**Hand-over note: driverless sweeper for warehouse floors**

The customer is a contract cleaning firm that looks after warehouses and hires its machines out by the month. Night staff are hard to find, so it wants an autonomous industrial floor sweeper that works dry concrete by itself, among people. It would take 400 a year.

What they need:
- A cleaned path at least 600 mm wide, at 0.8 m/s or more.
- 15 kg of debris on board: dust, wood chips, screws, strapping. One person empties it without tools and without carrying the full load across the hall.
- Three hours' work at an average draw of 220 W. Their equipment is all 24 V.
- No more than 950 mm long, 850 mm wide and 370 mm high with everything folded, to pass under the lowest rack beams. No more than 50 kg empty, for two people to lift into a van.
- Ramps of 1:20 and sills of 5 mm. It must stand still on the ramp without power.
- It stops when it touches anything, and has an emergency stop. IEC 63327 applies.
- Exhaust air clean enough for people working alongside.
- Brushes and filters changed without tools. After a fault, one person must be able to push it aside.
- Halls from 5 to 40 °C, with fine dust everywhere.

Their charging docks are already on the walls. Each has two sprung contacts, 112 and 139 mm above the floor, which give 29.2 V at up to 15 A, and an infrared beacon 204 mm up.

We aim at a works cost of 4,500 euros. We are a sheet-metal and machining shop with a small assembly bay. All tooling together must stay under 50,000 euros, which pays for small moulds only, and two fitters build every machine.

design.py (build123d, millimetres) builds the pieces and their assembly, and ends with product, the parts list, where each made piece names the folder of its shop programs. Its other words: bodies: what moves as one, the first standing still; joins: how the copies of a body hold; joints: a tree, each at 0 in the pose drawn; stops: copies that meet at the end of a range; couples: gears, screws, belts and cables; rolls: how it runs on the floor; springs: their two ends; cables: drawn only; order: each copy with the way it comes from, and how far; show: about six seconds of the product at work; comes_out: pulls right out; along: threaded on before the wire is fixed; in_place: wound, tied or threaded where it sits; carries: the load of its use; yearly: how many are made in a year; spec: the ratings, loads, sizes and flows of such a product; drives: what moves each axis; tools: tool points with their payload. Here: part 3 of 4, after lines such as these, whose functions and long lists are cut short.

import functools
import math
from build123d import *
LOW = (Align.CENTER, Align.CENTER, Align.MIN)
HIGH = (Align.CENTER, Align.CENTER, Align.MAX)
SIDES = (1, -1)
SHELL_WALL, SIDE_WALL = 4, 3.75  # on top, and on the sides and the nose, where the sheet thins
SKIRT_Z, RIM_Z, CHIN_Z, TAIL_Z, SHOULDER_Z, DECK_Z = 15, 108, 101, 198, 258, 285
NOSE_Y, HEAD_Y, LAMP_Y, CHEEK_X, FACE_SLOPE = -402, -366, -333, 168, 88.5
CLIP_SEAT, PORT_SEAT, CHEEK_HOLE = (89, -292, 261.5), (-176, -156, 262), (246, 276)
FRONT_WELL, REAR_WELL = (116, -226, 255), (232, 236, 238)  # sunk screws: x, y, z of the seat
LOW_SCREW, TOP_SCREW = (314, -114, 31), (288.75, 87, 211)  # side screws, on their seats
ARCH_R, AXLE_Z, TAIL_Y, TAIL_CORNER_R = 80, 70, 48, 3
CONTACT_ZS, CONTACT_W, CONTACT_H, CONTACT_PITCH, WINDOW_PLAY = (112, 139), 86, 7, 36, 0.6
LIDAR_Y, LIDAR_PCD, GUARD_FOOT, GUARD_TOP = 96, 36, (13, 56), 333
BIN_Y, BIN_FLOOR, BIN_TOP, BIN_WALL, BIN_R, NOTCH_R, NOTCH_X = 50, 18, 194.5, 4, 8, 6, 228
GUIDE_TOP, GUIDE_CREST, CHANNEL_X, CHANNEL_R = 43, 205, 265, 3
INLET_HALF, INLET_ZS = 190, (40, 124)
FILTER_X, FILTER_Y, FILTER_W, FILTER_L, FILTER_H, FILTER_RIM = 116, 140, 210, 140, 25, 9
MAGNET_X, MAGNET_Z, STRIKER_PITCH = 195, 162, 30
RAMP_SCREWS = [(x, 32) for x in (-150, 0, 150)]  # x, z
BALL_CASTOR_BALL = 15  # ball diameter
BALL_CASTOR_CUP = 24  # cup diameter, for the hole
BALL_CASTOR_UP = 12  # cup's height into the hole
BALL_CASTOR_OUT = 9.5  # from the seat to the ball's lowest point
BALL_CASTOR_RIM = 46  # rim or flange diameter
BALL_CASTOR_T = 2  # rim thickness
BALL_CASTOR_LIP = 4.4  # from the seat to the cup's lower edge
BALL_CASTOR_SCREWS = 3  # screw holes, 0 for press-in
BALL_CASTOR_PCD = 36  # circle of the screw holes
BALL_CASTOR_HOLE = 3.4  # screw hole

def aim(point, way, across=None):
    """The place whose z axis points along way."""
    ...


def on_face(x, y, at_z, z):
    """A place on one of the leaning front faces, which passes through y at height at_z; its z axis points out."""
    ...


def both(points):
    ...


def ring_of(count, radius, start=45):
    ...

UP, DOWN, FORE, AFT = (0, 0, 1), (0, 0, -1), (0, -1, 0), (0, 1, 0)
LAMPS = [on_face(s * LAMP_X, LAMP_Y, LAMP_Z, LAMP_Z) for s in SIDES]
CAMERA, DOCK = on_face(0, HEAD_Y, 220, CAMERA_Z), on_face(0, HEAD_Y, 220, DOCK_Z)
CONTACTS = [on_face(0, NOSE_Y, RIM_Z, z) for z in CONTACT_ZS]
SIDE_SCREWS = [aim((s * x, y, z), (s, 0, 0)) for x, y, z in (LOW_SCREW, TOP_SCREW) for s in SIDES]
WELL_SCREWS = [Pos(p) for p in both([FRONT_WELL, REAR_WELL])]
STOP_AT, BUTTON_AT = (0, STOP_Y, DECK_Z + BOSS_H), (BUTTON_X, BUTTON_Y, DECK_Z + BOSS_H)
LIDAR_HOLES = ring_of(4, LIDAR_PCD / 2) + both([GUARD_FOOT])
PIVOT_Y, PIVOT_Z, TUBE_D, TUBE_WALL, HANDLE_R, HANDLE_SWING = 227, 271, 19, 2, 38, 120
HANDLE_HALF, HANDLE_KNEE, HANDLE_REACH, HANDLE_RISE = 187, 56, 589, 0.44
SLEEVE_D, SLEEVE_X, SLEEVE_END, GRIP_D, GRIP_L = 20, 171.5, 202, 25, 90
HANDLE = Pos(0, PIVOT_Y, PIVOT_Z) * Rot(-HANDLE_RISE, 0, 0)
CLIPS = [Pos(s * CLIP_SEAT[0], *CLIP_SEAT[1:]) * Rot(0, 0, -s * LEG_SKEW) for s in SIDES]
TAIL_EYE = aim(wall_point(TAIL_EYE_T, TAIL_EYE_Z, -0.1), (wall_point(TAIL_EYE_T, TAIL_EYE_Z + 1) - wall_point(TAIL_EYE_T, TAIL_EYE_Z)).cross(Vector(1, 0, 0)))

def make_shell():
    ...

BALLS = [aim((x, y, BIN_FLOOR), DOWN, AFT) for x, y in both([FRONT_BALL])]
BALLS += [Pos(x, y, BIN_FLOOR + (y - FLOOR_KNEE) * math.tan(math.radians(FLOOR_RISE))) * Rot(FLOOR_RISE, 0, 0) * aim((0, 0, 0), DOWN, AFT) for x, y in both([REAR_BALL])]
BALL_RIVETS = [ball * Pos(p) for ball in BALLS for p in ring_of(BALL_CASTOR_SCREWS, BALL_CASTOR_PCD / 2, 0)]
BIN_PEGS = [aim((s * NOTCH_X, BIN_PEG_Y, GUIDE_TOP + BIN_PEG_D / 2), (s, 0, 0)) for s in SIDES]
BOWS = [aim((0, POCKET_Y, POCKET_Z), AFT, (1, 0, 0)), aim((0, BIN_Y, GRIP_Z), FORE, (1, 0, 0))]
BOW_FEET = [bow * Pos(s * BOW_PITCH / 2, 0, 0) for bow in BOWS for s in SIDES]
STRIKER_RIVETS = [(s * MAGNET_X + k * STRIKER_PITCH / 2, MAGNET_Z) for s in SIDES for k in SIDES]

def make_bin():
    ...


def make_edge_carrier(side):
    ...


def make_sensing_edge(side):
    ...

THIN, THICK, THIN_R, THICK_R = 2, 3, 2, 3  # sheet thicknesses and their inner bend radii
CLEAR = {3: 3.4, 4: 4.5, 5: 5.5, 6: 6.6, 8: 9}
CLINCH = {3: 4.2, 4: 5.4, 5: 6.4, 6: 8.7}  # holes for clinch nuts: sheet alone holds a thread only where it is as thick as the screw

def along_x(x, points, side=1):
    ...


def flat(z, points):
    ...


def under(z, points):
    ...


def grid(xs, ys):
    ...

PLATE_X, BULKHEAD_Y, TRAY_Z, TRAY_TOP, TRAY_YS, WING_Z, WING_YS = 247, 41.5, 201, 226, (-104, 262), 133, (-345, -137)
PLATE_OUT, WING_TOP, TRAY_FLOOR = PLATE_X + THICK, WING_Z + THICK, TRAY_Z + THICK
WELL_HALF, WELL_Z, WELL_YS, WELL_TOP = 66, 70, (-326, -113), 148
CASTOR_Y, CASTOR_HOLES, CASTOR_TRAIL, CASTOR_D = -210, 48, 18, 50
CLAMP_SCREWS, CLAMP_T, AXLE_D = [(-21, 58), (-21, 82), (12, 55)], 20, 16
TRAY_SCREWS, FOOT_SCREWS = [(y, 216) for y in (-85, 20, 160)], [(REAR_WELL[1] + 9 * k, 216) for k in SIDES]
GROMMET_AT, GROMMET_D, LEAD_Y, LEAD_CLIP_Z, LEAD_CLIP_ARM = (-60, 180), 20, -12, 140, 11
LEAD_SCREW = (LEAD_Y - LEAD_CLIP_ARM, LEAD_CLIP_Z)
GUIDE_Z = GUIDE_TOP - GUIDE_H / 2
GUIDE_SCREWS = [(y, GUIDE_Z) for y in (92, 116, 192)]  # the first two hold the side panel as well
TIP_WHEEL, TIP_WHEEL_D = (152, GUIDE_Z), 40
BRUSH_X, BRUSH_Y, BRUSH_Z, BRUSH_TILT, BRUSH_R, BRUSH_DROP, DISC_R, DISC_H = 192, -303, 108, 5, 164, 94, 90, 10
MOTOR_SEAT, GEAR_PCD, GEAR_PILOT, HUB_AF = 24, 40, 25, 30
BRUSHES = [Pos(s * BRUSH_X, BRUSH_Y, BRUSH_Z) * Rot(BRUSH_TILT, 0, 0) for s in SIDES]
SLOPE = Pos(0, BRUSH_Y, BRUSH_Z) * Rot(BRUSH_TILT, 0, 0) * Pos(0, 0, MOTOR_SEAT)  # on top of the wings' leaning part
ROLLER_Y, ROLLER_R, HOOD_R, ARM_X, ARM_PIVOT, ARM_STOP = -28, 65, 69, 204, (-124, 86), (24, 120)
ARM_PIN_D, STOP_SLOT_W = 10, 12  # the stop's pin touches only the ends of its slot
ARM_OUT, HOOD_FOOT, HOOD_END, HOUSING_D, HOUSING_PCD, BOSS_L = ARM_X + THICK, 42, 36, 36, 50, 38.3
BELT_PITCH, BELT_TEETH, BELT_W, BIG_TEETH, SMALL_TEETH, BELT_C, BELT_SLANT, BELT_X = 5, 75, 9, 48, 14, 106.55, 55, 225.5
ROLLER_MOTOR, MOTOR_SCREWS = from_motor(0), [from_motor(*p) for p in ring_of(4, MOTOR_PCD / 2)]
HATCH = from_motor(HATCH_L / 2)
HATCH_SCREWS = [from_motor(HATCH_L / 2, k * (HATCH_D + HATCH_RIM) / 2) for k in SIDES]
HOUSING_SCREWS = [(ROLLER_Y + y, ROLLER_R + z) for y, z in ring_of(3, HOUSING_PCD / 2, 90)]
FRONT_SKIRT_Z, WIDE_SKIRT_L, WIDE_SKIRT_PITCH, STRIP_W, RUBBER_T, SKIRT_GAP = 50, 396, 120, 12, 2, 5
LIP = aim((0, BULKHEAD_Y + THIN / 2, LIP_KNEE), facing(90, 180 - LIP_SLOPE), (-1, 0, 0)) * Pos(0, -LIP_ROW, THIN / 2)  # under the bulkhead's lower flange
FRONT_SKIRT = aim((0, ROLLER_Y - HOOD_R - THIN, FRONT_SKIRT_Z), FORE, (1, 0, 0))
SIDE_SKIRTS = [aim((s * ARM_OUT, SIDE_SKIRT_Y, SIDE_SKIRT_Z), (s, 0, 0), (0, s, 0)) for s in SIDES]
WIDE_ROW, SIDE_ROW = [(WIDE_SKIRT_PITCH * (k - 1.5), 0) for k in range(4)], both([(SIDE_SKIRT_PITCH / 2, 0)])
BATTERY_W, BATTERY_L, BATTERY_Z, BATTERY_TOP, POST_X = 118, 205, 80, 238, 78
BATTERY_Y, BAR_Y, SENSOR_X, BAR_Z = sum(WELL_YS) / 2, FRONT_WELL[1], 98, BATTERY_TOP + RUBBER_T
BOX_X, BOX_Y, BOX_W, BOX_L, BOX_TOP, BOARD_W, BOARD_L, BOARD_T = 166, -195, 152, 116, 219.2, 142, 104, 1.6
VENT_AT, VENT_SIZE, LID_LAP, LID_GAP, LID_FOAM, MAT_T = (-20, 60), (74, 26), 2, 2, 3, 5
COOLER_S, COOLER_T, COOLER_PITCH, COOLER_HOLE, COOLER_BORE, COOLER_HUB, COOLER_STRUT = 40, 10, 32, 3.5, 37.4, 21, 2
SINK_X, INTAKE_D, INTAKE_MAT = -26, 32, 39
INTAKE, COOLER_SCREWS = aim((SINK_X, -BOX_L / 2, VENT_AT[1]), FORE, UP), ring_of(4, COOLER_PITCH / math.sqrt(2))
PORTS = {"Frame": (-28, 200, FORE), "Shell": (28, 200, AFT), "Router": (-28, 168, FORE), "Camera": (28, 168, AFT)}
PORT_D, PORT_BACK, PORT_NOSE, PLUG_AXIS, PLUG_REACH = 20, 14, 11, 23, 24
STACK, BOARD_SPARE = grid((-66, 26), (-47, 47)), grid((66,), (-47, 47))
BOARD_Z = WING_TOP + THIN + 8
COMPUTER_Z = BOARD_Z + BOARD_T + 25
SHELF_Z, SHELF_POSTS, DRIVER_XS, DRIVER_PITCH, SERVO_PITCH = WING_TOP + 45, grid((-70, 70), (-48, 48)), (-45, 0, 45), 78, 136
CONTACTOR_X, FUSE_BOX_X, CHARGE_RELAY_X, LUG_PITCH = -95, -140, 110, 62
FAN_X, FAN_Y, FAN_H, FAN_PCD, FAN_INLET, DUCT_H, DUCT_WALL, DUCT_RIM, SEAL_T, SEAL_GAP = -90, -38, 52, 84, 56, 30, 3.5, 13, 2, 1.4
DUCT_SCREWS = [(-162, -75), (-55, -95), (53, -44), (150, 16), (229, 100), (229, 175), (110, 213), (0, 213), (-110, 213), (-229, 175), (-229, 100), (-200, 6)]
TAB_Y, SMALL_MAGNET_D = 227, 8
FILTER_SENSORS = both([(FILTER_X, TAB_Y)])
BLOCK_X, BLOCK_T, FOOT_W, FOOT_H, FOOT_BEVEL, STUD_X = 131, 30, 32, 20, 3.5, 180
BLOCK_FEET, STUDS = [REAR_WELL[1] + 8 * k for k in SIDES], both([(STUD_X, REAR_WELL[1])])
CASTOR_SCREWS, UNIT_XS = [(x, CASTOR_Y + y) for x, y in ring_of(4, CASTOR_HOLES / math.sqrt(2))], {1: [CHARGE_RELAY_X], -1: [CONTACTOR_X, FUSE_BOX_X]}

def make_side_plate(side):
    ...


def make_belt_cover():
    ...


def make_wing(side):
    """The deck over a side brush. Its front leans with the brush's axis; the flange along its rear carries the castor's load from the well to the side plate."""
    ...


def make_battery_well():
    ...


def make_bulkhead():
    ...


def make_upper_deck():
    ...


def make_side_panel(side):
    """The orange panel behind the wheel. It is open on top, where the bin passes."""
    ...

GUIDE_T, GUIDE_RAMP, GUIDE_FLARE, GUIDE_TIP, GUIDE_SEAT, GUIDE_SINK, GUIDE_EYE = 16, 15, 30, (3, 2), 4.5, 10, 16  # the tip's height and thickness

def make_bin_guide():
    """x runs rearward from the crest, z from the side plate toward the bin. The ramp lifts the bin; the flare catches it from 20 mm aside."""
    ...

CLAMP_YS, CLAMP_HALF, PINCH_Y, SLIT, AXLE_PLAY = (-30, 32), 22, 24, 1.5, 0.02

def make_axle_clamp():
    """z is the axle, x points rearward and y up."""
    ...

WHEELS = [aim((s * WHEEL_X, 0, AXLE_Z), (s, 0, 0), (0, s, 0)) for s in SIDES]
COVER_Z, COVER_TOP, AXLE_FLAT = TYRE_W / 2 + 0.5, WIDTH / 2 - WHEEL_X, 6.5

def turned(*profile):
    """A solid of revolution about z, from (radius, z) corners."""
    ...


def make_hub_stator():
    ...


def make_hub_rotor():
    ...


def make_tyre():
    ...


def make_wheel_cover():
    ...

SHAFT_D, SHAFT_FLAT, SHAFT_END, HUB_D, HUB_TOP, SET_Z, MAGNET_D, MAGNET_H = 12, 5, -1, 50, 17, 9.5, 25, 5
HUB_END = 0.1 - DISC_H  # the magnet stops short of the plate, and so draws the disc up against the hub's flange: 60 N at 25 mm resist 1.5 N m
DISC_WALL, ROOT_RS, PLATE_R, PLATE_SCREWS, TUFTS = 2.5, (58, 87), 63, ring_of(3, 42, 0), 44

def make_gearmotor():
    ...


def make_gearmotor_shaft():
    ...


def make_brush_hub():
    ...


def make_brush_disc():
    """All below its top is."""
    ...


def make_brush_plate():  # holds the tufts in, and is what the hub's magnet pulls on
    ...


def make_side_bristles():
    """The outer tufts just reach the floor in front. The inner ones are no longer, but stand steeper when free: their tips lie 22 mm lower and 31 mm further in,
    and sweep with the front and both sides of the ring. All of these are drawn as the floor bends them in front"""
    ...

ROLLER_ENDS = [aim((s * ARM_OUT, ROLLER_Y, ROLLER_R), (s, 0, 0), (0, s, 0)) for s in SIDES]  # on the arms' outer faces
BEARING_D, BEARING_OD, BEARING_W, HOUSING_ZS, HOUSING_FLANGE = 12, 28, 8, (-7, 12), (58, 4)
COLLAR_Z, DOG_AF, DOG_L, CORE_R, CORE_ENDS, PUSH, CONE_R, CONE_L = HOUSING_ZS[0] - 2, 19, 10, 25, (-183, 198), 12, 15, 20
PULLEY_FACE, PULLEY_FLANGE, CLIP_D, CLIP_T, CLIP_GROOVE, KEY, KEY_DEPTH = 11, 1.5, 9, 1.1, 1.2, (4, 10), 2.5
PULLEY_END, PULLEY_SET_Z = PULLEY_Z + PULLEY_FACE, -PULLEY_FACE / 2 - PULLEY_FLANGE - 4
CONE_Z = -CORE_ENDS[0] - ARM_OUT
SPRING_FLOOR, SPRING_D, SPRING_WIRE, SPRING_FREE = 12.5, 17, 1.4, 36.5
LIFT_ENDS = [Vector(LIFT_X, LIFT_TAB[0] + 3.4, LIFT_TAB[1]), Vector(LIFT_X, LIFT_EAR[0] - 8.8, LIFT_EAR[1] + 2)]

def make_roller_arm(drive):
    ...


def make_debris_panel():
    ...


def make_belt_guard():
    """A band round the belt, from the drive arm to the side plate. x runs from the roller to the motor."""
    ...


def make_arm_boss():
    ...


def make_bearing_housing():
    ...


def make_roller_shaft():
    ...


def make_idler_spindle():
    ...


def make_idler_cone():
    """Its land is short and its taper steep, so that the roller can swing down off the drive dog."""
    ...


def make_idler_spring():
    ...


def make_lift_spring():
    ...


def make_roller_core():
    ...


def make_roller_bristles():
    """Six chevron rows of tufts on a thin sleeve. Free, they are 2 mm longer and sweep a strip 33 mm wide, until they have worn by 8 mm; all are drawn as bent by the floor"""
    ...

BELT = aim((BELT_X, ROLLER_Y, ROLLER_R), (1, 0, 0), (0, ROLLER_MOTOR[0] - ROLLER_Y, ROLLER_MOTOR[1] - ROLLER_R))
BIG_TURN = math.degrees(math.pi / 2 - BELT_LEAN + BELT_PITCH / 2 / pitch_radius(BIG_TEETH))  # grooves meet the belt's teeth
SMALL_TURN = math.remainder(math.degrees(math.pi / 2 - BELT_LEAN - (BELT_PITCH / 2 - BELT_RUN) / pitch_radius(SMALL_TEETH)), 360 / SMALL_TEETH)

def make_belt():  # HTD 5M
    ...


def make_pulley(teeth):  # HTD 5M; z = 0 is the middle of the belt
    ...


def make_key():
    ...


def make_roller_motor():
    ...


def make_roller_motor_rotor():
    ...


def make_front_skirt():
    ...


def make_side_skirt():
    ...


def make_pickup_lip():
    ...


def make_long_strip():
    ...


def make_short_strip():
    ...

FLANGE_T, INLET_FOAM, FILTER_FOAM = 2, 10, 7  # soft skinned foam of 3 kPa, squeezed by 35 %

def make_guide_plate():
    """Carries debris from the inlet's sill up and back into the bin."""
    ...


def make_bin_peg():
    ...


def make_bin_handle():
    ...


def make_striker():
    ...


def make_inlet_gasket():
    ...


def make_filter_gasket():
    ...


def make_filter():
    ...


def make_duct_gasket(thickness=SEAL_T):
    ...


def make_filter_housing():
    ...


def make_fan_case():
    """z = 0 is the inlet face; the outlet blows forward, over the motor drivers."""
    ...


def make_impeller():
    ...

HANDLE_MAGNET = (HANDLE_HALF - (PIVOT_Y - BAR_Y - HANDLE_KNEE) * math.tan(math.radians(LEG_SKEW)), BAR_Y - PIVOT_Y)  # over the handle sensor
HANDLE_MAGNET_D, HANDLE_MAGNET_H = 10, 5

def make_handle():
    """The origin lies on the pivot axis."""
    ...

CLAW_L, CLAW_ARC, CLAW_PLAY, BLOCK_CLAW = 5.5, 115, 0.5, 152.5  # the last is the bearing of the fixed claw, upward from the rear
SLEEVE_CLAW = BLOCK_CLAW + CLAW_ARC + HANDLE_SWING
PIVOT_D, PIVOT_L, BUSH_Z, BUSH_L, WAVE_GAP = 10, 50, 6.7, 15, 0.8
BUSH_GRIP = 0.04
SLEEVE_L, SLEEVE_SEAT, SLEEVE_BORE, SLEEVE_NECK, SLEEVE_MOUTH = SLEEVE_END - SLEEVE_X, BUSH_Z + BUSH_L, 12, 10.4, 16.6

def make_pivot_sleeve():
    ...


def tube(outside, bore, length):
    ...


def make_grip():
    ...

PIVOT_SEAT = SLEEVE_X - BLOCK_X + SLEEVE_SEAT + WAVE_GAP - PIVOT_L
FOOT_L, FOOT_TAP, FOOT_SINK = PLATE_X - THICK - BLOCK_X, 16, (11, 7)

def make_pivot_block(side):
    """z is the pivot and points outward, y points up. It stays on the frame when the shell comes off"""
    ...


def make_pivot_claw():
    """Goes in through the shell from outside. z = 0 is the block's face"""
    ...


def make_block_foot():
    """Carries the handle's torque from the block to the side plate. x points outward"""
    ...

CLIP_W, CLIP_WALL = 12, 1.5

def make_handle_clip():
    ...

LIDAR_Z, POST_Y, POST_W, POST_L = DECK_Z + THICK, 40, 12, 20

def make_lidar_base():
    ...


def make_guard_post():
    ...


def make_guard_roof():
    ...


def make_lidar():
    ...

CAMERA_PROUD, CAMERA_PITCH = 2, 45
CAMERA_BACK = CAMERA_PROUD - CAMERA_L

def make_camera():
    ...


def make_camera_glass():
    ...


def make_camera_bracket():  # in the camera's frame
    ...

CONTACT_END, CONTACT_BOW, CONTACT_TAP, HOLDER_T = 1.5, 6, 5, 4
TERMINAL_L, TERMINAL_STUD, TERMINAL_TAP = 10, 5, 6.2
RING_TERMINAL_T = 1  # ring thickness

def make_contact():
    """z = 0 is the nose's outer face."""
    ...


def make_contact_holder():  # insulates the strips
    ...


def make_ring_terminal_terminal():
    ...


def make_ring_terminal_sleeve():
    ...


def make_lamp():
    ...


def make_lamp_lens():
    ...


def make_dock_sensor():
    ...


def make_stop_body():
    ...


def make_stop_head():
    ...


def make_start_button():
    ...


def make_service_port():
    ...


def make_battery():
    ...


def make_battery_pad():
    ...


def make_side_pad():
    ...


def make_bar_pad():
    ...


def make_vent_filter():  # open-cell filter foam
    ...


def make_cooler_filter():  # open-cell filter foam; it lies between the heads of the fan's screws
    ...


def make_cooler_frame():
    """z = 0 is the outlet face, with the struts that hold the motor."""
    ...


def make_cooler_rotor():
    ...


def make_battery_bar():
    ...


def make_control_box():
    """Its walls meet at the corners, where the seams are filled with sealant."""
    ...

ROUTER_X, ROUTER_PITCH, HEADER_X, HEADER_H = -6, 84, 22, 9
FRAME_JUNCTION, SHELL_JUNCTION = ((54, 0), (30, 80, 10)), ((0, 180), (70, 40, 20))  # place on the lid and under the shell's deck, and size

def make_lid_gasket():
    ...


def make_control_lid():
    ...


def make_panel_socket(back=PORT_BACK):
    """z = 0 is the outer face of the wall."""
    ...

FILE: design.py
def make_plug():
    """An angled plug with a coupling nut; its cable leaves along x."""
    r = PORT_D / 2
    body = turned((r, 4), (r + 2, 4), (r + 2, 15), (r, 15), (r, PLUG_AXIS + 6), (r - 2, PLUG_AXIS + 8), (0, PLUG_AXIS + 8), (0, PORT_NOSE), (r, PORT_NOSE))
    with BuildPart() as plug:
        add(body)
        with Locations(aim((0, 0, PLUG_AXIS), (1, 0, 0))):
            Cylinder(5.9, PLUG_REACH, align=LOW)
    return plug.part


def make_junction(size):
    with BuildPart() as junction:
        Box(*size, align=LOW)
        fillet(junction.edges().filter_by(Axis.Z), 3)
    return junction.part


def make_control_board():
    with BuildPart() as board:
        with BuildSketch():
            Rectangle(BOARD_W, BOARD_L)
            with Locations(*STACK, *BOARD_SPARE):
                Circle(1.6, mode=Mode.SUBTRACT)
        extrude(amount=BOARD_T)
    return board.part


def make_computer():
    with BuildPart() as computer:
        with Locations((-20, 0, 0)):
            Box(102, 102, BOARD_T, align=LOW)
        with Locations((SINK_X, 0, BOARD_T)):  # heat sink
            Box(64, 76, 6, align=LOW)
            with GridLocations(6.8, 0, 10, 1):
                Box(2, 76, 24, align=LOW)
        with Locations((HEADER_X, 0, BOARD_T)):  # upright latching headers for supply, network and USB
            Box(12, 70, HEADER_H, align=LOW)
        with Locations(*STACK):
            Hole(1.6)
    return computer.part


def make_driver_shelf():
    with BuildPart() as shelf:
        with BuildSketch():
            RectangleRounded(BOX_W, BOX_L, 3)
            for points, d in ((SHELF_POSTS, CLEAR[3]), (grid(DRIVER_XS, (-DRIVER_PITCH / 2, DRIVER_PITCH / 2)), CLINCH[3])):
                with Locations(*points):
                    Circle(d / 2, mode=Mode.SUBTRACT)
        extrude(amount=THIN)
    return shelf.part


def make_module(width, pitch, height, screw, fins=0):
    """A cased electric unit on a 2 mm foot with two screw holes, pitch apart along y."""
    length = pitch - 2 * screw - 2
    with BuildPart() as module:
        Box(width, pitch + 2 * screw + 2, 2, align=LOW)
        Box(width, length, height, align=LOW)
        fillet(module.edges().filter_by(Axis.Z).group_by(SortBy.LENGTH)[0], 2)
        if fins:
            with Locations((0, 0, height)):
                with GridLocations(width / (fins + 1), 0, fins, 1):
                    Box(width / (fins + 1) / 2, length, 4, align=HIGH, mode=Mode.SUBTRACT)
        with GridLocations(0, pitch, 1, 2):
            Hole(CLEAR[screw] / 2)
    return module.part


RELAY_PORT = (0, -14, 30)


def make_charge_relay():
    case, socket = make_module(28, LUG_PITCH, RELAY_PORT[2], 4), make_panel_socket(1)
    with BuildPart() as relay:
        add([case, Pos(RELAY_PORT) * socket])
    return relay.part


def make_filter_sensor():  # ends flush with the deck's underside, and feels the magnet in the filter's tab 4.5 mm under it
    return turned((0, -THICK), (3, -THICK), (3, 0), (5, 0), (5, 16), (0, 16))


# ---------------------------------------------------------------- castors
def make_castor_plate():
    with BuildPart() as plate:
        Box(60, 60, 2, align=HIGH)
        fillet(plate.edges().filter_by(Axis.Z), 5)
        with GridLocations(CASTOR_HOLES, CASTOR_HOLES, 2, 2):
            Hole(3.1)
        add(turned((0, -2), (14.4, -2), (18.4, -5.6), (4, -5.6), (4, -12.2), (5.8, -12.2), (3.6, -14), (0, -14)))  # upper race and king pin
    return plate.part


def make_castor_fork():
    axle = CASTOR_D / 2 - WELL_Z
    with BuildPart() as fork:
        with BuildSketch(Plane.XZ):
            with Locations((0, -10 - WELL_Z)):
                RectangleRounded(29, 2 * WELL_Z, 5)
                RectangleRounded(25, 2 * WELL_Z - 4, 3, mode=Mode.SUBTRACT)
        extrude(amount=CASTOR_D, both=True)
        with BuildSketch(Plane.YZ):
            with Locations((CASTOR_TRAIL, axle)):
                Circle(7.8)
            with Locations((0, -14)):
                Rectangle(40, 8)
            make_hull()
        extrude(amount=CASTOR_D, both=True, mode=Mode.INTERSECT)
        with Locations((0, 0, -10)):
            Cone(20, 18.4, 4.3, align=LOW)
            Cylinder(4.1, 24, mode=Mode.SUBTRACT)
        with Locations((0, CASTOR_TRAIL, axle)):
            Cylinder(3, 36, rotation=(0, 90, 0))
    return fork.part


def make_small_wheel(d, width, hub, bore):
    with BuildPart() as wheel:
        Cylinder(d / 2, width)
        fillet(wheel.edges().filter_by(GeomType.CIRCLE), 3)
        Cylinder(7.5, hub)
        Hole(bore / 2)
    return wheel.part


def make_ball_castor_housing():
    middle = BALL_CASTOR_BALL / 2 - BALL_CASTOR_OUT
    mouth = math.sqrt(BALL_CASTOR_BALL ** 2 / 4 - (middle + BALL_CASTOR_LIP) ** 2)  # the ball's radius at the lower edge
    with BuildPart() as housing:
        with Locations((0, 0, BALL_CASTOR_UP / 2)):
            Cylinder(BALL_CASTOR_CUP / 2, BALL_CASTOR_UP)
        fillet(housing.edges().group_by(Axis.Z)[-1], BALL_CASTOR_CUP * 0.12)
        with Locations((0, 0, -BALL_CASTOR_T / 2)):
            Cylinder(BALL_CASTOR_RIM / 2, BALL_CASTOR_T)
        with Locations((0, 0, -BALL_CASTOR_LIP / 2)):
            Cone(mouth + 0.9, BALL_CASTOR_CUP / 2 + 0.5, BALL_CASTOR_LIP)  # cover that keeps the ball in
        with Locations((0, 0, middle)):
            Sphere(BALL_CASTOR_BALL / 2 + 0.1, mode=Mode.SUBTRACT)
        if BALL_CASTOR_SCREWS:
            with PolarLocations(BALL_CASTOR_PCD / 2, BALL_CASTOR_SCREWS):
                Cylinder(BALL_CASTOR_HOLE / 2, 3 * BALL_CASTOR_T, mode=Mode.SUBTRACT)
    return housing.part


def make_ball_castor_ball():
    with BuildPart() as ball:
        with Locations((0, 0, BALL_CASTOR_BALL / 2 - BALL_CASTOR_OUT)):
            Sphere(BALL_CASTOR_BALL / 2)
    return ball.part


# ---------------------------------------------------------------- standard parts
def hexagon(flats, low, high):
    return Solid.extrude(Face(Wire.make_polygon([(x, y, low) for x, y in ring_of(6, flats / math.sqrt(3), 0)])), (0, 0, high - low))


def shank(d, length):
    return [(0, -length), (0.4 * d, -length), (d / 2, 0.1 * d - length), (d / 2, 0)]


@functools.cache
def make_button_screw(d, length):  # ISO 7380
    r, k, key = {3: (2.85, 1.65, 2), 4: (3.8, 2.2, 2.5), 5: (4.75, 2.75, 3), 6: (5.25, 3.3, 4)}[d]
    with BuildPart() as screw:
        with BuildSketch(Plane.XZ):
            with BuildLine():
                Polyline((0.45 * r, k), (0, k), *shank(d, length), (r, 0), (r, 0.15 * k))
                RadiusArc((0.45 * r, k), (r, 0.15 * k), 1.3 * r)
            make_face()
        revolve(axis=Axis.Z)
        add(hexagon(key, 0.4 * k, k), mode=Mode.SUBTRACT)
    return screw.part


def make_flange_screw():  # ISO 7380-2 M5 x 10
    return make_button_screw(5, 10) + turned((2, 0), (5.5, 0), (5.9, 0.3), (5.9, 0.9), (2, 0.9))


def make_stud(d, length):  # self-clinching, with a flush head
    return turned((0, 0), (d / 2, 0), (d / 2, length - 0.1 * d), (0.4 * d, length), (0, length))


def make_cap_screw(d, length):  # ISO 4762
    return turned(*shank(d, length), (0.75 * d + 0.5, 0), (0.75 * d + 0.5, d), (0, d)) - hexagon(d - 1, 0.45 * d, d)


def make_set_screw(d, length):  # ISO 4026
    return turned(*shank(d, length), (0, 0)) - hexagon(d / 2, -0.45 * d, 0)


def make_tapping_screw():
    return turned((0, -9.5), (0.35, -9.5), (1.75, -6.7), (1.75, 0), (3.3, 0), (3.3, 1.7), (2.25, 2.9), (0, 2.9))


def make_shoulder_screw(d, length):  # ISO 7379
    thread, reach, head, k = {8: (6, 11, 13, 5.5), 10: (8, 13, 16, 7)}[d]
    return turned(*shank(thread, reach), (d / 2 - 0.01, 0), (d / 2 - 0.01, length), (head / 2, length), (head / 2, length + k), (0, length + k)) - hexagon(d / 2, length + 0.4 * k, length + k)


def make_nut(d, flats, height):
    return hexagon(flats, 0, height) - Solid.make_cylinder(d / 2, height)


def make_lock_nut(d):  # ISO 10511
    flats, height, top, crown = {3: (5.5, 2.4, 4, 5.2), 4: (7, 3.2, 5, 6.6), 5: (8, 4.7, 6.2, 7.5), 6: (10, 5.2, 7, 9.4)}[d]
    return make_nut(d, flats, height) + turned((d / 2, height), (crown / 2, height), (0.425 * crown, top), (d / 2, top))


@functools.cache
def make_clinch_nut(d):
    body, height = {3: (6.3, 1.5), 4: (7.9, 2), 5: (8.7, 2), 6: (11, 4)}[d]
    return turned((d / 2, -0.9), (CLINCH[d] / 2, -0.9), (CLINCH[d] / 2, 0), (body / 2, 0), (body / 2, height), (d / 2, height))


def make_grommet():
    r = GROMMET_D / 2
    return turned((7.5, 2), (r + 1.7, 2), (r + 2.5, 1.2), (r + 2.5, 0), (r, 0), (r, -THICK), (r + 2.5, -THICK), (r + 2.5, -THICK - 1.2), (r + 1.7, -THICK - 2), (7.5, -THICK - 2))

LEAD_D, LEAD_CLIP_T = 6, 1.2


def make_lead_clip():
    """A P-clip; the cable runs along y."""
    axis, bend, upper, end = LEAD_D / 2 + LEAD_CLIP_T, 1 + LEAD_CLIP_T / 2, 1.5 * LEAD_CLIP_T + 0.2, LEAD_CLIP_ARM + 5
    r = axis - LEAD_CLIP_T / 2
    fall = math.degrees(math.asin((axis - upper - bend) / (r + bend)))
    knee = (r + bend) * math.cos(math.radians(fall))
    with BuildPart() as clip:
        with BuildLine(Plane.XZ) as path:
            Line((end, LEAD_CLIP_T / 2), (0, LEAD_CLIP_T / 2))
            CenterArc((0, axis), r, -90, -270 - fall)
            CenterArc((knee, upper + bend), bend, 180 - fall, 90 + fall)
            Line((knee, upper), (end, upper))
        with BuildSketch(Plane((end, 0, LEAD_CLIP_T / 2), x_dir=AFT, z_dir=(-1, 0, 0))):
            Rectangle(10, LEAD_CLIP_T)
        sweep(path=path.line)
        with Locations((LEAD_CLIP_ARM, 0)):
            Hole(2.2)
    return clip.part


def make_standoff(d, length, stud):
    flats, depth = {3: 5.5, 4: 7, 5: 10, 6: 10}[d], min(length - 1, 2 * d + 2)
    return hexagon(flats, 0, length) + turned(*shank(d, stud), (0, 0)) - Solid.make_cylinder(d / 2, depth, Plane((0, 0, length - depth)))


def make_rivet(d):  # blind rivet, as set
    k, back = d / 4, -BIN_WALL - THIN
    return turned(*[(k * r, z) for r, z in ((1.225, 1.7 * k), (2.7, 1.4 * k), (4.2, 0.59 * k), (4.2, 0), (2, 0), (2, back), (2.7, back - 0.5), (2.9, back - 1.6), (2.16, back - 4), (1.225, back - 4))])


def make_e_clip():  # DIN 6799
    with BuildPart() as clip:
        add(tube(18.5, CLIP_D, CLIP_T))
        Box(20, 7.6, 3, align=(Align.MIN, Align.CENTER, Align.CENTER), mode=Mode.SUBTRACT)
    return clip.part


def make_flanged_bush(length):
    return turned((5.02, 1), (9, 1), (9, 0), (6, 0), (6, 1.8 - length), (5.7, 1 - length), (5.02, 1 - length))


def make_disc_magnet(d, height):
    return turned((0, 0), (d / 2, 0), (d / 2, height), (0, height))


def make_pot_magnet():
    return turned(*shank(5, 10), (6, 0), (6, BIN_Y - THIN - BULKHEAD_Y - THIN), (0, BIN_Y - THIN - BULKHEAD_Y - THIN))


# ---------------------------------------------------------------- places
def up_x(x, y=0, z=0):
    """For a plate that is drawn in the side view."""
    return aim((x, y, z), (1, 0, 0), (0, 1, 0))


def each_side(x, points):
    return [p for s in SIDES for p in along_x(x, points, s)]


def feet(place, pitch):
    return [place * Pos(0, k * pitch / 2, 2) for k in SIDES]


OVER = Rot(180, 0, 0)
BIG_PULLEY, SMALL_PULLEY = BELT * Rot(0, 0, BIG_TURN), BELT * Pos(BELT_C, 0, 0) * Rot(0, 0, SMALL_TURN)
BEARINGS = [end * Pos(0, 0, z) for end in ROLLER_ENDS for z in (HOUSING_ZS[0], HOUSING_ZS[1] - BEARING_W)]
PIVOTS = [aim((s * BLOCK_X, PIVOT_Y, PIVOT_Z), (s, 0, 0), (0, s, 0)) for s in SIDES]
CLAWS = [aim((s * (BLOCK_X + BLOCK_T), PIVOT_Y, PIVOT_Z), (s, 0, 0), Vector(AFT).rotate(Axis.X, BLOCK_CLAW)) for s in SIDES]
SLEEVES = [aim((s * SLEEVE_X, PIVOT_Y, PIVOT_Z), (s, 0, 0), Vector(AFT).rotate(Axis.X, SLEEVE_CLAW)) for s in SIDES]
LEAD_CLIPS = [aim((s * PLATE_OUT, LEAD_Y, LEAD_CLIP_Z), (s, 0, 0), FORE) for s in SIDES]
SKIRT_SCREWS = [place * p for place, row in ((FRONT_SKIRT, WIDE_ROW), *((s, SIDE_ROW) for s in SIDE_SKIRTS)) for p in flat(0, row)]
BOX, SHELF, FAN, CASTOR = Pos(BOX_X, BOX_Y, 0), Pos(-BOX_X, BOX_Y, SHELF_Z), Pos(FAN_X, FAN_Y, TRAY_Z), Pos(0, CASTOR_Y, WELL_Z)
SERVO, ROUTER, SENSOR = Pos(-BOX_X, BOX_Y, WING_TOP) * Rot(0, 0, 90), BOX * Pos(ROUTER_X, 0, BOX_TOP + THIN), Pos(SENSOR_X, BAR_Y, BAR_Z + THICK)
DRIVERS = [SHELF * Pos(x, 0, THIN) for x in DRIVER_XS]
COOLER = BOX * Pos(0, 0, WING_TOP) * INTAKE * Pos(0, 0, -THIN - COOLER_T)
CONTACTOR, FUSE_BOX, CHARGE_RELAY = (SLOPE * Pos(x, 0, 0) for x in (CONTACTOR_X, FUSE_BOX_X, CHARGE_RELAY_X))
UNIT_SCREWS = feet(SERVO, SERVO_PITCH) + [p for unit in (CONTACTOR, FUSE_BOX, CHARGE_RELAY) for p in feet(unit, LUG_PITCH)]
SMALL_UNIT_SCREWS = [p for unit in DRIVERS for p in feet(unit, DRIVER_PITCH)] + feet(ROUTER, ROUTER_PITCH) + feet(SENSOR, 20)
HOLDER = on_face(0, NOSE_Y, RIM_Z, sum(CONTACT_ZS) / 2) * Pos(0, 0, -SIDE_WALL - HOLDER_T)
INLET_Z, BAR_TOP, WASHER_T = sum(INLET_ZS) / 2 + 1, BAR_Z + THICK, 1.2
PLUGS = {name: aim((BOX_X + BOX_W / 2, BOX_Y + y, z), (1, 0, 0), way) for name, (y, z, way) in PORTS.items()}
CHARGE_PLUG = CHARGE_RELAY * Pos(RELAY_PORT) * Rot(0, 0, 45)
TERMINALS = [contact * Pos(0, 0, -SIDE_WALL) * OVER for contact in CONTACTS]
LUGS = [post * Pos(0, 0, TERMINAL_L) * Rot(0, 0, turn) for post, turn in zip(TERMINALS, (180, 0))]
BIN_SEATS = [place * Pos(0, 0, -BIN_WALL) * OVER for place in BIN_PEGS + BOW_FEET]  # inside the bin

if __name__ == "__main__":
    m3x6, m3x8, m4x8, m4x10, m5x8, m5x10, m5x16, m6x12 = (make_button_screw(*size) for size in ((3, 6), (3, 8), (4, 8), (4, 10), (5, 8), (5, 10), (5, 16), (6, 12)))

    def spread(piece, places):
        return [place * piece for place in places]

    def clinched(d, places, depth):
        """Clinch nuts on the far side of a sheet, depth under each place."""
        return spread(make_clinch_nut(d), [place * Pos(0, 0, -depth) * OVER for place in places])

    assembly = Compound(children=[
        Location() * make_side_plate(1),  # Left side plate-1
        Location() * make_side_plate(-1),  # Right side plate-1
        *clinched(5, SIDE_SCREWS[:2], SIDE_WALL + 0.1 + THICK),  # Flap nut
        up_x(PLATE_OUT, *HATCH) * Rot(0, 0, -BELT_SLANT) * make_belt_cover(),  # Belt cover-1
        *spread(m3x6, along_x(PLATE_OUT + THIN, HATCH_SCREWS)),  # Cover screw
        along_x(PLATE_OUT, [GROMMET_AT], -1)[0] * make_grommet(),  # Grommet-1
        *spread(make_lead_clip(), LEAD_CLIPS),  # Lead clip
        *spread(m3x6, each_side(PLATE_OUT + 2 * LEAD_CLIP_T + 0.2, [LEAD_SCREW])),  # Lead clip screw
        Location() * make_wing(1),  # Left wing-1
        Location() * make_wing(-1),  # Right wing-1
        Location() * make_battery_well(),  # Battery well-1
        Location() * make_bulkhead(),  # Bulkhead-1
        Location() * make_side_panel(1),  # Left side panel-1
        Location() * make_side_panel(-1),  # Right side panel-1
        *spread(make_bin_guide(), [aim((s * PLATE_X, GUIDE_CREST, GUIDE_Z), (-s, 0, 0), AFT) for s in SIDES]),  # Bin guide
        *spread(m5x16, [p * OVER for p in each_side(PLATE_X - GUIDE_SEAT, GUIDE_SCREWS)]),  # Guide screw
        *spread(make_lock_nut(5), [p for s in SIDES for p in along_x(PLATE_OUT + THIN, GUIDE_SCREWS[:2], s) + along_x(PLATE_OUT, GUIDE_SCREWS[2:], s)]),  # Guide nut
        *spread(make_small_wheel(TIP_WHEEL_D, 16, 19.6, 8.1), each_side(PLATE_OUT + 10, [TIP_WHEEL])),  # Anti-tip wheel
        *spread(make_shoulder_screw(8, 20), each_side(PLATE_OUT, [TIP_WHEEL])),  # Anti-tip axle
        *spread(make_lock_nut(6), [aim((s * PLATE_X, *TIP_WHEEL), (-s, 0, 0), AFT) for s in SIDES]),  # Anti-tip nut
        CASTOR * make_castor_plate(),  # Castor plate-1
        CASTOR * make_castor_fork(),  # Castor fork-1
        up_x(0, CASTOR_Y + CASTOR_TRAIL, CASTOR_D / 2) * make_small_wheel(CASTOR_D, 20, 24.6, 6.2),  # Castor wheel-1
        *spread(m5x8, under(WELL_Z - 2, CASTOR_SCREWS)),  # Castor screw
        *clinched(5, under(WELL_Z, CASTOR_SCREWS), THICK),  # Castor nut
        LIP * make_pickup_lip(),  # Pickup lip-1
        BELT * Pos(0, 0, ARM_OUT - BELT_X) * make_belt_guard(),  # Belt guard-1
        FRONT_SKIRT * make_front_skirt(),  # Front skirt-1
        *spread(make_side_skirt(), SIDE_SKIRTS),  # Side skirt
        *spread(make_long_strip(), [p * Pos(0, 0, RUBBER_T) for p in (LIP, FRONT_SKIRT)]),  # Long clamp strip
        *spread(make_short_strip(), [p * Pos(0, 0, RUBBER_T) for p in SIDE_SKIRTS]),  # Short clamp strip
        *spread(m4x8, [LIP * p for p in flat(RUBBER_T + THIN, WIDE_ROW)]),  # Lip screw
        *clinched(4, [LIP * p for p in flat(0, WIDE_ROW)], THIN),  # Lip nut
        *spread(m4x8, [p * Pos(0, 0, RUBBER_T + THIN) for p in SKIRT_SCREWS[:4]]),  # Front skirt screw
        *clinched(4, SKIRT_SCREWS[:4], THIN),  # Front skirt nut
        *spread(m4x10, [p * Pos(0, 0, RUBBER_T + THIN) for p in SKIRT_SCREWS[4:]]),  # Side skirt screw
        *clinched(4, SKIRT_SCREWS[4:], THICK),  # Side skirt nut
        aim((0, BULKHEAD_Y + THIN, INLET_Z), AFT, (1, 0, 0)) * make_inlet_gasket(),  # Inlet gasket-1
        *spread(make_pot_magnet(), [aim((x, BULKHEAD_Y + THIN, z), AFT) for x, z in both([(MAGNET_X, MAGNET_Z)])]),  # Bin magnet
        *spread(make_lock_nut(5), [aim((x, BULKHEAD_Y, z), FORE) for x, z in both([(MAGNET_X, MAGNET_Z)])]),  # Magnet nut
        *spread(make_axle_clamp(), [up_x(x, 0, AXLE_Z) for x in (PLATE_OUT, -PLATE_OUT - CLAMP_T)]),  # Axle clamp
        *spread(m5x16, [p * OVER for p in each_side(PLATE_X, CLAMP_SCREWS)]),  # Clamp screw
        *spread(make_cap_screw(6, 35), under(AXLE_Z - CLAMP_HALF, both([(PLATE_OUT + CLAMP_T / 2, PINCH_Y)]))),  # Pinch screw
        *spread(make_set_screw(8, 16), flat(AXLE_Z + AXLE_FLAT + 16, both([(PLATE_OUT + CLAMP_T / 2, 0)]))),  # Axle set screw
        *spread(make_hub_stator(), WHEELS),  # Hub stator
        *spread(make_hub_rotor(), WHEELS),  # Hub rotor
        *spread(make_tyre(), WHEELS),  # Tyre
        *spread(make_wheel_cover(), WHEELS),  # Wheel cover
        *spread(make_gearmotor(), [b * Pos(0, 0, MOTOR_SEAT) for b in BRUSHES]),  # Brush gearmotor
        *spread(make_gearmotor_shaft(), [b * Pos(0, 0, MOTOR_SEAT) for b in BRUSHES]),  # Gearmotor shaft
        *spread(m5x10, [b * p for b in BRUSHES for p in under(MOTOR_SEAT - THICK, ring_of(4, GEAR_PCD / 2))]),  # Gearmotor screw
        *spread(make_brush_hub(), BRUSHES),  # Brush hub
        *spread(make_set_screw(5, 16), [b * aim((SHAFT_FLAT + 16, 0, SET_Z), (1, 0, 0)) for b in BRUSHES]),  # Hub set screw
        *spread(make_disc_magnet(MAGNET_D, MAGNET_H), [b * Pos(0, 0, HUB_END) for b in BRUSHES]),  # Hub magnet
        *spread(make_brush_disc(), BRUSHES),  # Brush disc
        *spread(make_side_bristles(), BRUSHES),  # Side bristles
        *spread(make_brush_plate(), [b * Pos(0, 0, -DISC_H - THIN) for b in BRUSHES]),  # Brush plate
        *spread(make_tapping_screw(), [b * p for b in BRUSHES for p in under(-DISC_H - THIN, PLATE_SCREWS)]),  # Brush screw
        up_x(ARM_X) * make_roller_arm(True),  # Drive arm-1
        up_x(-ARM_OUT) * make_roller_arm(False),  # Idler arm-1
        Location() * make_debris_panel(),  # Debris panel-1
        *spread(make_arm_boss(), each_side(ARM_OUT, [ARM_PIVOT, ARM_STOP])),  # Arm boss
        *spread(make_flanged_bush(7), [p * OVER for p in each_side(PLATE_X, [ARM_PIVOT])]),  # Arm bush
        *spread(make_shoulder_screw(ARM_PIN_D, 10), each_side(ARM_OUT + BOSS_L, [ARM_PIVOT, ARM_STOP])),  # Arm screw
        *spread(make_bearing_housing(), ROLLER_ENDS),  # Bearing housing
        *spread(m4x10, each_side(ARM_OUT + HOUSING_FLANGE[1], HOUSING_SCREWS)),  # Housing screw
        *clinched(4, each_side(ARM_OUT, HOUSING_SCREWS), THICK),  # Housing nut
        *spread(tube(BEARING_OD, 17.3, BEARING_W), BEARINGS),  # Bearing outer ring
        *spread(tube(17.1, BEARING_D, BEARING_W), BEARINGS),  # Bearing inner ring
        BIG_PULLEY * Pos(0, 0, ARM_OUT - BELT_X) * make_roller_shaft(),  # Roller shaft-1
        BIG_PULLEY * Pos(BEARING_D / 2 - KEY_DEPTH, 0, 0) * make_key(),  # Pulley key-1
        BIG_PULLEY * make_pulley(BIG_TEETH),  # Roller pulley-1
        BIG_PULLEY * Pos(0, 0, -BELT_X) * make_roller_core(),  # Roller core-1
        BIG_PULLEY * Pos(0, 0, -BELT_X) * make_roller_bristles(),  # Roller bristles-1
        ROLLER_ENDS[1] * make_idler_spindle(),  # Idler spindle-1
        ROLLER_ENDS[1] * Pos(0, 0, CONE_Z) * make_idler_cone(),  # Idler cone-1
        ROLLER_ENDS[1] * Pos(0, 0, CONE_Z - SPRING_FLOOR) * make_idler_spring(),  # Idler spring-1
        *spread(make_e_clip(), [ROLLER_ENDS[k] * Pos(0, 0, z) for k, z in ((0, PULLEY_END), (1, HOUSING_ZS[1]), (1, CONE_Z - CONE_L - CLIP_T))]),  # Shaft clip
        up_x(ARM_X, *ROLLER_MOTOR) * make_roller_motor(),  # Roller motor-1
        SMALL_PULLEY * Pos(0, 0, ARM_X - BELT_X) * make_roller_motor_rotor(),  # Roller motor rotor-1
        *spread(m4x8, along_x(ARM_OUT, MOTOR_SCREWS)),  # Motor screw
        SMALL_PULLEY * make_pulley(SMALL_TEETH),  # Motor pulley-1
        SMALL_PULLEY * aim((8.5, 0, PULLEY_SET_Z), (1, 0, 0)) * make_set_screw(4, 5),  # Pulley set screw-1
        BELT * make_belt(),  # Belt-1
        Location() * make_upper_deck(),  # Upper deck-1
        *spread(m5x10, each_side(PLATE_OUT, TRAY_SCREWS)),  # Deck screw
        *clinched(5, each_side(PLATE_X, TRAY_SCREWS + [TOP_SCREW[1:]]), THICK),  # Deck nut
        aim(LIFT_ENDS[0], LIFT_ENDS[1] - LIFT_ENDS[0]) * make_lift_spring(),  # Lift spring-1
        FAN * make_fan_case(),  # Fan case-1
        FAN * make_impeller(),  # Impeller-1
        *spread(m4x8, [FAN * p for p in flat(THICK, ring_of(4, FAN_PCD / 2))]),  # Fan screw
        Pos(0, 0, TRAY_FLOOR) * make_duct_gasket(),  # Housing gasket-1
        Pos(0, 0, TRAY_FLOOR + SEAL_GAP) * make_filter_housing(),  # Filter housing-1
        *spread(m3x8, flat(TRAY_FLOOR + SEAL_GAP + DUCT_WALL, DUCT_SCREWS)),  # Duct screw
        Pos(0, FILTER_Y, TRAY_Z) * OVER * make_filter_gasket(),  # Filter gasket-1
        *spread(make_filter_sensor(), flat(TRAY_FLOOR, FILTER_SENSORS)),  # Filter sensor
        *spread(make_block_foot(), [aim((s * BLOCK_X, REAR_WELL[1], TRAY_FLOOR), UP, (s, 0, 0)) for s in SIDES]),  # Block foot
        *spread(make_button_screw(6, 20), each_side(PLATE_OUT, FOOT_SCREWS)),  # Foot screw
        PIVOTS[0] * make_pivot_block(1),  # Left pivot block-1
        PIVOTS[1] * make_pivot_block(-1),  # Right pivot block-1
        *spread(make_cap_screw(6, 25), under(TRAY_FLOOR + FOOT_SINK[1], both([(BLOCK_X + BLOCK_T / 2, y) for y in BLOCK_FEET]))),  # Block screw
        *spread(make_stud(6, 35), flat(TRAY_Z, STUDS)),  # Foot stud
        *spread(make_lock_nut(6), flat(TRAY_FLOOR + FOOT_H, STUDS)),  # Foot nut
        *spread(make_standoff(5, 10, 6), flat(TRAY_FLOOR + FOOT_H, both([REAR_WELL[:2]]))),  # Rear standoff
        *spread(make_standoff(5, 35, 8), each_side(PLATE_OUT, [TOP_SCREW[1:]])),  # Side standoff
        Pos(0, BATTERY_Y, WELL_Z + THICK) * make_battery_pad(),  # Battery pad-1
        *spread(make_side_pad(), [aim((s * (WELL_HALF - THICK), BATTERY_Y, WELL_TOP - 30), (-s, 0, 0), AFT) for s in SIDES]),  # Side pad
        Pos(0, BATTERY_Y, BATTERY_Z) * make_battery(),  # Battery-1
        *spread(make_standoff(6, BAR_Z - WING_TOP, 8), flat(WING_TOP, both([(POST_X, BAR_Y)]))),  # Battery post
        *clinched(6, flat(WING_TOP, both([(POST_X, BAR_Y)])), THICK),  # Post nut
        Pos(0, BAR_Y, BAR_Z) * make_battery_bar(),  # Battery bar-1
        Pos(0, BAR_Y, BATTERY_TOP) * make_bar_pad(),  # Bar pad-1
        *spread(m6x12, flat(BAR_TOP, both([(POST_X, BAR_Y)]))),  # Bar screw
        *spread(make_standoff(5, 8, 6), flat(BAR_TOP, both([FRONT_WELL[:2]]))),  # Front standoff
        *clinched(5, flat(BAR_TOP, both([FRONT_WELL[:2]])), THICK),  # Bar nut
        SENSOR * make_module(12, 20, 8, 3),  # Handle sensor-1
        BOX * Pos(0, 0, WING_TOP) * make_control_box(),  # Control box-1
        BOX * aim((VENT_AT[0], BOX_L / 2, WING_TOP + VENT_AT[1]), AFT, (1, 0, 0)) * make_vent_filter(),  # Vent filter-1
        COOLER * Pos(0, 0, COOLER_T + THIN) * make_cooler_filter(),  # Cooler filter-1
        COOLER * make_cooler_frame(),  # Cooler frame-1
        COOLER * make_cooler_rotor(),  # Cooler rotor-1
        *spread(make_button_screw(3, 16), [COOLER * p for p in flat(COOLER_T + THIN, COOLER_SCREWS)]),  # Cooler screw
        *spread(make_lock_nut(3), [COOLER * p for p in under(0, COOLER_SCREWS)]),  # Cooler nut
        PLUGS["Frame"] * make_panel_socket(),  # Frame socket-1
        PLUGS["Shell"] * make_panel_socket(),  # Shell socket-1
        PLUGS["Router"] * make_panel_socket(),  # Router socket-1
        PLUGS["Camera"] * make_panel_socket(),  # Camera socket-1
        *spread(make_nut(PORT_D, 23, 4), [p * Pos(0, 0, -THIN - 4) for p in PLUGS.values()]),  # Socket nut
        PLUGS["Frame"] * make_plug(),  # Frame plug-1
        PLUGS["Shell"] * make_plug(),  # Shell plug-1
        PLUGS["Router"] * make_plug(),  # Router plug-1
        PLUGS["Camera"] * make_plug(),  # Camera plug-1
        *spread(make_standoff(3, 8, 6), [BOX * p for p in flat(WING_TOP + THIN, STACK + BOARD_SPARE)]),  # Board standoff
        BOX * Pos(0, 0, BOARD_Z) * make_control_board(),  # Control board-1
        *spread(make_standoff(3, 25, 6), [BOX * p for p in flat(BOARD_Z + BOARD_T, STACK)]),  # Computer standoff
        *spread(m3x6, [BOX * p for p in flat(BOARD_Z + BOARD_T, BOARD_SPARE)]),  # Board screw
        BOX * Pos(0, 0, COMPUTER_Z) * make_computer(),  # Computer-1
        *spread(make_standoff(3, 45, 6), [BOX * p for p in flat(COMPUTER_Z + BOARD_T, STACK)]),  # Lid standoff
        BOX * Pos(0, 0, BOX_TOP) * make_control_lid(),  # Control lid-1
        BOX * Pos(0, 0, BOX_TOP - LID_FOAM) * make_lid_gasket(),  # Lid gasket-1
        BOX * Pos(*FRAME_JUNCTION[0], BOX_TOP + THIN) * make_junction(FRAME_JUNCTION[1]),  # Frame junction-1
        *spread(m3x6, [BOX * p for p in flat(BOX_TOP + THIN, STACK)]),  # Lid screw
        ROUTER * make_module(52, ROUTER_PITCH, 18, 3),  # Router-1
        SERVO * make_module(88, SERVO_PITCH, 32, 4, 9),  # Wheel driver-1
        CONTACTOR * make_module(36, LUG_PITCH, 46, 4),  # Contactor-1
        FUSE_BOX * make_module(44, LUG_PITCH, 40, 4),  # Fuse box-1
        CHARGE_RELAY * make_charge_relay(),  # Charge relay-1
        CHARGE_PLUG * make_plug(),  # Charge plug-1
        *spread(m4x8, UNIT_SCREWS),  # Unit screw
        *clinched(4, UNIT_SCREWS, 2 + THICK),  # Unit nut
        *spread(make_standoff(3, SHELF_Z - WING_TOP, 6), [SHELF * p for p in flat(WING_TOP - SHELF_Z, SHELF_POSTS)]),  # Shelf standoff
        SHELF * make_driver_shelf(),  # Driver shelf-1
        *spread(m3x6, [SHELF * p for p in flat(THIN, SHELF_POSTS)]),  # Shelf screw
        *spread(make_module(40, DRIVER_PITCH, 22, 3, 5), DRIVERS),  # Brush driver
        *spread(m3x6, SMALL_UNIT_SCREWS),  # Small unit screw
        *clinched(3, SMALL_UNIT_SCREWS[:8], 2 + THIN),  # Small unit nut
        Location() * make_shell(),  # Shell-1
        *spread(make_flange_screw(), SIDE_SCREWS + WELL_SCREWS),  # Shell screw
        Pos(*SHELL_JUNCTION[0], DECK_Z - SHELL_WALL) * OVER * make_junction(SHELL_JUNCTION[1]),  # Shell junction-1
        Location() * make_edge_carrier(1),  # Left edge carrier-1
        Location() * make_edge_carrier(-1),  # Right edge carrier-1
        Location() * make_sensing_edge(1),  # Left sensing edge-1
        Location() * make_sensing_edge(-1),  # Right sensing edge-1
        *spread(make_lamp(), LAMPS),  # Lamp
        *spread(make_lamp_lens(), LAMPS),  # Lamp lens
        CAMERA * make_camera_bracket(),  # Camera bracket-1
        CAMERA * make_camera(),  # Camera-1
        CAMERA * make_camera_glass(),  # Camera glass-1
        *spread(m3x6, [CAMERA * p for p in under(CAMERA_BACK - THIN, both([(CAMERA_PITCH / 2, 0)]))]),  # Camera screw
        DOCK * make_dock_sensor(),  # Dock sensor-1
        DOCK * Pos(0, 0, -SIDE_WALL - THIN - 4) * make_nut(12, 17, 4),  # Dock sensor nut-1
        TAIL_EYE * make_dock_sensor(),  # Tail sensor-1
        HOLDER * make_contact_holder(),  # Contact holder-1
        *spread(make_contact(), CONTACTS),  # Charging contact
        *spread(m3x8, [c * p for c in CONTACTS for p in under(-SIDE_WALL - HOLDER_T, both([(CONTACT_PITCH / 2, 0)]))]),  # Contact screw
        *spread(make_standoff(4, TERMINAL_L, TERMINAL_STUD), TERMINALS),  # Terminal post
        *spread(make_ring_terminal_terminal(), LUGS),  # Ring lug
        *spread(make_ring_terminal_sleeve(), LUGS),  # Lug sleeve
        *spread(tube(7.6, 4.1, 0.9), [p * Pos(0, 0, RING_TERMINAL_T) for p in LUGS]),  # Terminal washer
        *spread(m4x8, [p * Pos(0, 0, RING_TERMINAL_T + 0.9) for p in LUGS]),  # Terminal screw
        Pos(0, LIDAR_Y, DECK_Z) * make_lidar_base(),  # Lidar base-1
        Pos(0, LIDAR_Y + POST_Y, LIDAR_Z) * make_guard_post(),  # Guard post-1
        Pos(0, LIDAR_Y, GUARD_TOP - THICK) * make_guard_roof(),  # Guard roof-1
        Pos(0, LIDAR_Y, LIDAR_Z) * make_lidar(),  # Lidar-1
        *spread(make_button_screw(3, 12), [Pos(0, LIDAR_Y, 0) * p for p in under(DECK_Z - SHELL_WALL, LIDAR_HOLES[:4])]),  # Lidar screw
        *spread(m3x8, [Pos(0, LIDAR_Y, 0) * p for p in under(DECK_Z - SHELL_WALL, LIDAR_HOLES[4:])]),  # Guard screw
        Pos(STOP_AT) * make_stop_body(),  # Stop button-1

        Pos(STOP_AT) * make_stop_head(),  # Stop button head-1
        Pos(STOP_AT) * Pos(0, 0, -SHELL_WALL - 3) * make_nut(16, 19, 3),  # Stop button nut-1
        Pos(BUTTON_AT) * make_start_button(),  # Start button-1
        Pos(BUTTON_AT) * Pos(0, 0, -SHELL_WALL - 3) * make_nut(22, 25, 3),  # Start button nut-1
        Pos(PORT_SEAT) * make_service_port(),  # Service port-1
        Pos(PORT_SEAT) * Pos(0, 0, -SHELL_WALL - 4) * make_nut(12, 14, 4),  # Service port nut-1
        *spread(make_handle_clip(), CLIPS),  # Handle clip
        *spread(make_button_screw(4, 12), [c * Pos(0, 0, CLIP_WALL) for c in CLIPS]),  # Clip screw
        *spread(make_lock_nut(4), [c * Pos(0, 0, -SHELL_WALL) * OVER for c in CLIPS]),  # Clip nut
        *spread(make_pivot_claw(), CLAWS),  # Pivot claw
        *spread(tube(15.5, 10.3, 0.5), [p * Pos(0, 0, SLEEVE_SEAT + WAVE_GAP - 0.5) for p in SLEEVES]),  # Wave washer
        *spread(tube(SLEEVE_BORE, PIVOT_D - 0.02 - BUSH_GRIP, BUSH_L), [p * Pos(0, 0, BUSH_Z) for p in SLEEVES]),  # Handle bush
        *spread(make_pivot_sleeve(), SLEEVES),  # Pivot sleeve
        *spread(make_shoulder_screw(PIVOT_D, PIVOT_L), [p * Pos(0, 0, PIVOT_SEAT) for p in PIVOTS]),  # Pivot screw
        HANDLE * make_handle(),  # Handle-1
        HANDLE * Pos(*HANDLE_MAGNET, 0.5 - TUBE_D / 2) * make_disc_magnet(HANDLE_MAGNET_D, HANDLE_MAGNET_H),  # Handle magnet-1
        HANDLE * up_x(-GRIP_L / 2, -HANDLE_REACH) * make_grip(),  # Grip-1
        Location() * make_bin(),  # Bin-1
        Location() * make_guide_plate(),  # Guide plate-1
        *spread(make_striker(), [aim((x, BIN_Y, z), FORE, (1, 0, 0)) for x, z in both([(MAGNET_X, MAGNET_Z)])]),  # Striker
        *spread(make_rivet(4), [aim((x, BIN_Y, z), FORE) for x, z in RAMP_SCREWS] + [aim((x, BIN_Y - THIN, z), FORE) for x, z in STRIKER_RIVETS]),  # Rivet
        *spread(make_ball_castor_housing(), [p * OVER for p in BALLS]),  # Bin castor
        *spread(make_ball_castor_ball(), [p * OVER for p in BALLS]),  # Castor ball
        *spread(make_rivet(3.2), [p * Pos(0, 0, BALL_CASTOR_T) for p in BALL_RIVETS]),  # Castor rivet
        *spread(make_bin_peg(), BIN_PEGS),  # Bin peg
        *spread(make_bin_handle(), BOWS),  # Bin handle
        *spread(tube(15, 5.3, WASHER_T), BIN_SEATS),  # Bin washer
        *spread(make_button_screw(5, 12), [p * Pos(0, 0, WASHER_T) for p in BIN_SEATS[:2]]),  # Peg screw
        *spread(m5x16, [p * Pos(0, 0, WASHER_T) for p in BIN_SEATS[2:]]),  # Bin handle screw
        *spread(make_filter(), flat(BIN_TOP, both([(FILTER_X, FILTER_Y)]))),  # Filter
        *spread(make_disc_magnet(SMALL_MAGNET_D, FLANGE_T), flat(BIN_TOP, FILTER_SENSORS)),  # Filter magnet
    ])


# ---------------------------------------------------------------- product
def made(name, material, finish, **more):
    return {name: {"folder": name.lower().replace(" ", "_"), "material": material, "finish": finish, **more}}


def bought(name, what, material, finish, grams, **more):
    return {name: {"bought": what, "material": material, "finish": finish, "grams": grams, **more}}


def standard(what, *names, **more):
    return {name: {"bought": what, **more} for name in names}


def thread(male, d, start, end, pitch=None):
    return {"male": male, "d": d, "pitch": pitch or {3: 0.5, 4: 0.7, 5: 0.8, 6: 1, 8: 1.25}[d], "from": list(start), "to": list(end)}


def axial(male, d, start, end, pitch=None, at=(0, 0)):
    return thread(male, d, (*at, start), (*at, end), pitch)


def standoff(name, d, length, stud, metal="brass"):
    grams = round({3: 0.2, 4: 0.33, 5: 0.66, 6: 0.64}[d] * length, 1)
    return bought(name, f"male-female hexagon standoff M{d} x {length} + {stud}, {'10 across flats, ' * (d == 5)}{metal}", metal, metal, grams,
                  threads=[axial(True, d, 0, -stud), axial(False, d, length, length - min(length - 1, 2 * d + 2))])


def shoulder_screw(name, d, length, grams, locking=""):
    size, reach = {8: (6, 11), 10: (8, 13)}[d]
    return bought(name, f"shoulder screw {d} x {length}, M{size}, ISO 7379, 12.9{locking}", "alloy steel 12.9", "blackened steel", grams, threads=[axial(True, size, 0, -reach)])


def copies(name, count, first=1):
    return [f"{name}-{k}" for k in range(first, count + 1)]


def put(what, way=UP, travel=60, **more):
    return {"put": [what] if isinstance(what, str) else what, "from": list(way), "travel": travel, **more}


def put_sides(name, count, travel=60, inward=False):
    """The left half of the copies from the left, and the others from the right."""
    return [put(names, (-s if inward else s, 0, 0), travel) for names, s in ((copies(name, count // 2), 1), (copies(name, count, count // 2 + 1), -1))]


def group(name, *steps):
    return {"group": name, "steps": [{"put": steps[0]}, *steps[1:]]}


def way_of(place, sign=1):
    return [round(sign * v, 5) for v in Plane(place).z_dir]


def hinge(name, on, moves, at, axis, **more):
    return {"name": name, "type": "hinge", "on": on, "moves": moves, "at": list(at), "axis": list(axis), **more}


def lead(d, *corners, finish="black rubber", end_on="frame"):
    """A cable along straight runs, with a bend of four diameters at each corner where there is room for it."""
    points = [Vector(*c) for c in corners]
    runs = [b - a for a, b in zip(points, points[1:])]
    through = [("frame", points[0], runs[0])]
    for k, (before, after) in enumerate(zip(runs, runs[1:])):
        room = min(before.length * (0.98 if k == 0 else 0.49), after.length * (0.98 if k == len(runs) - 2 else 0.49))
        back = min(4 * d * math.tan(math.radians(before.get_angle(after)) / 2), room)
        through += [("frame", points[k + 1] - before.normalized() * back, before), ("frame", points[k + 1] + after.normalized() * back, after)]
    through.append((end_on, points[-1], runs[-1]))
    return {"d": d, "finish": finish, "through": [[body, [round(v, 2) for v in p], [round(v, 3) for v in way.normalized()]] for body, p, way in through]}


# Sockets of the control board, for the frame, the shell, the computer and the router: x, y on the board
SOCKETS = {"J1": (42, -26), "J2": (42, 20), "J3": (42, 42), "J4": (42, 0)}
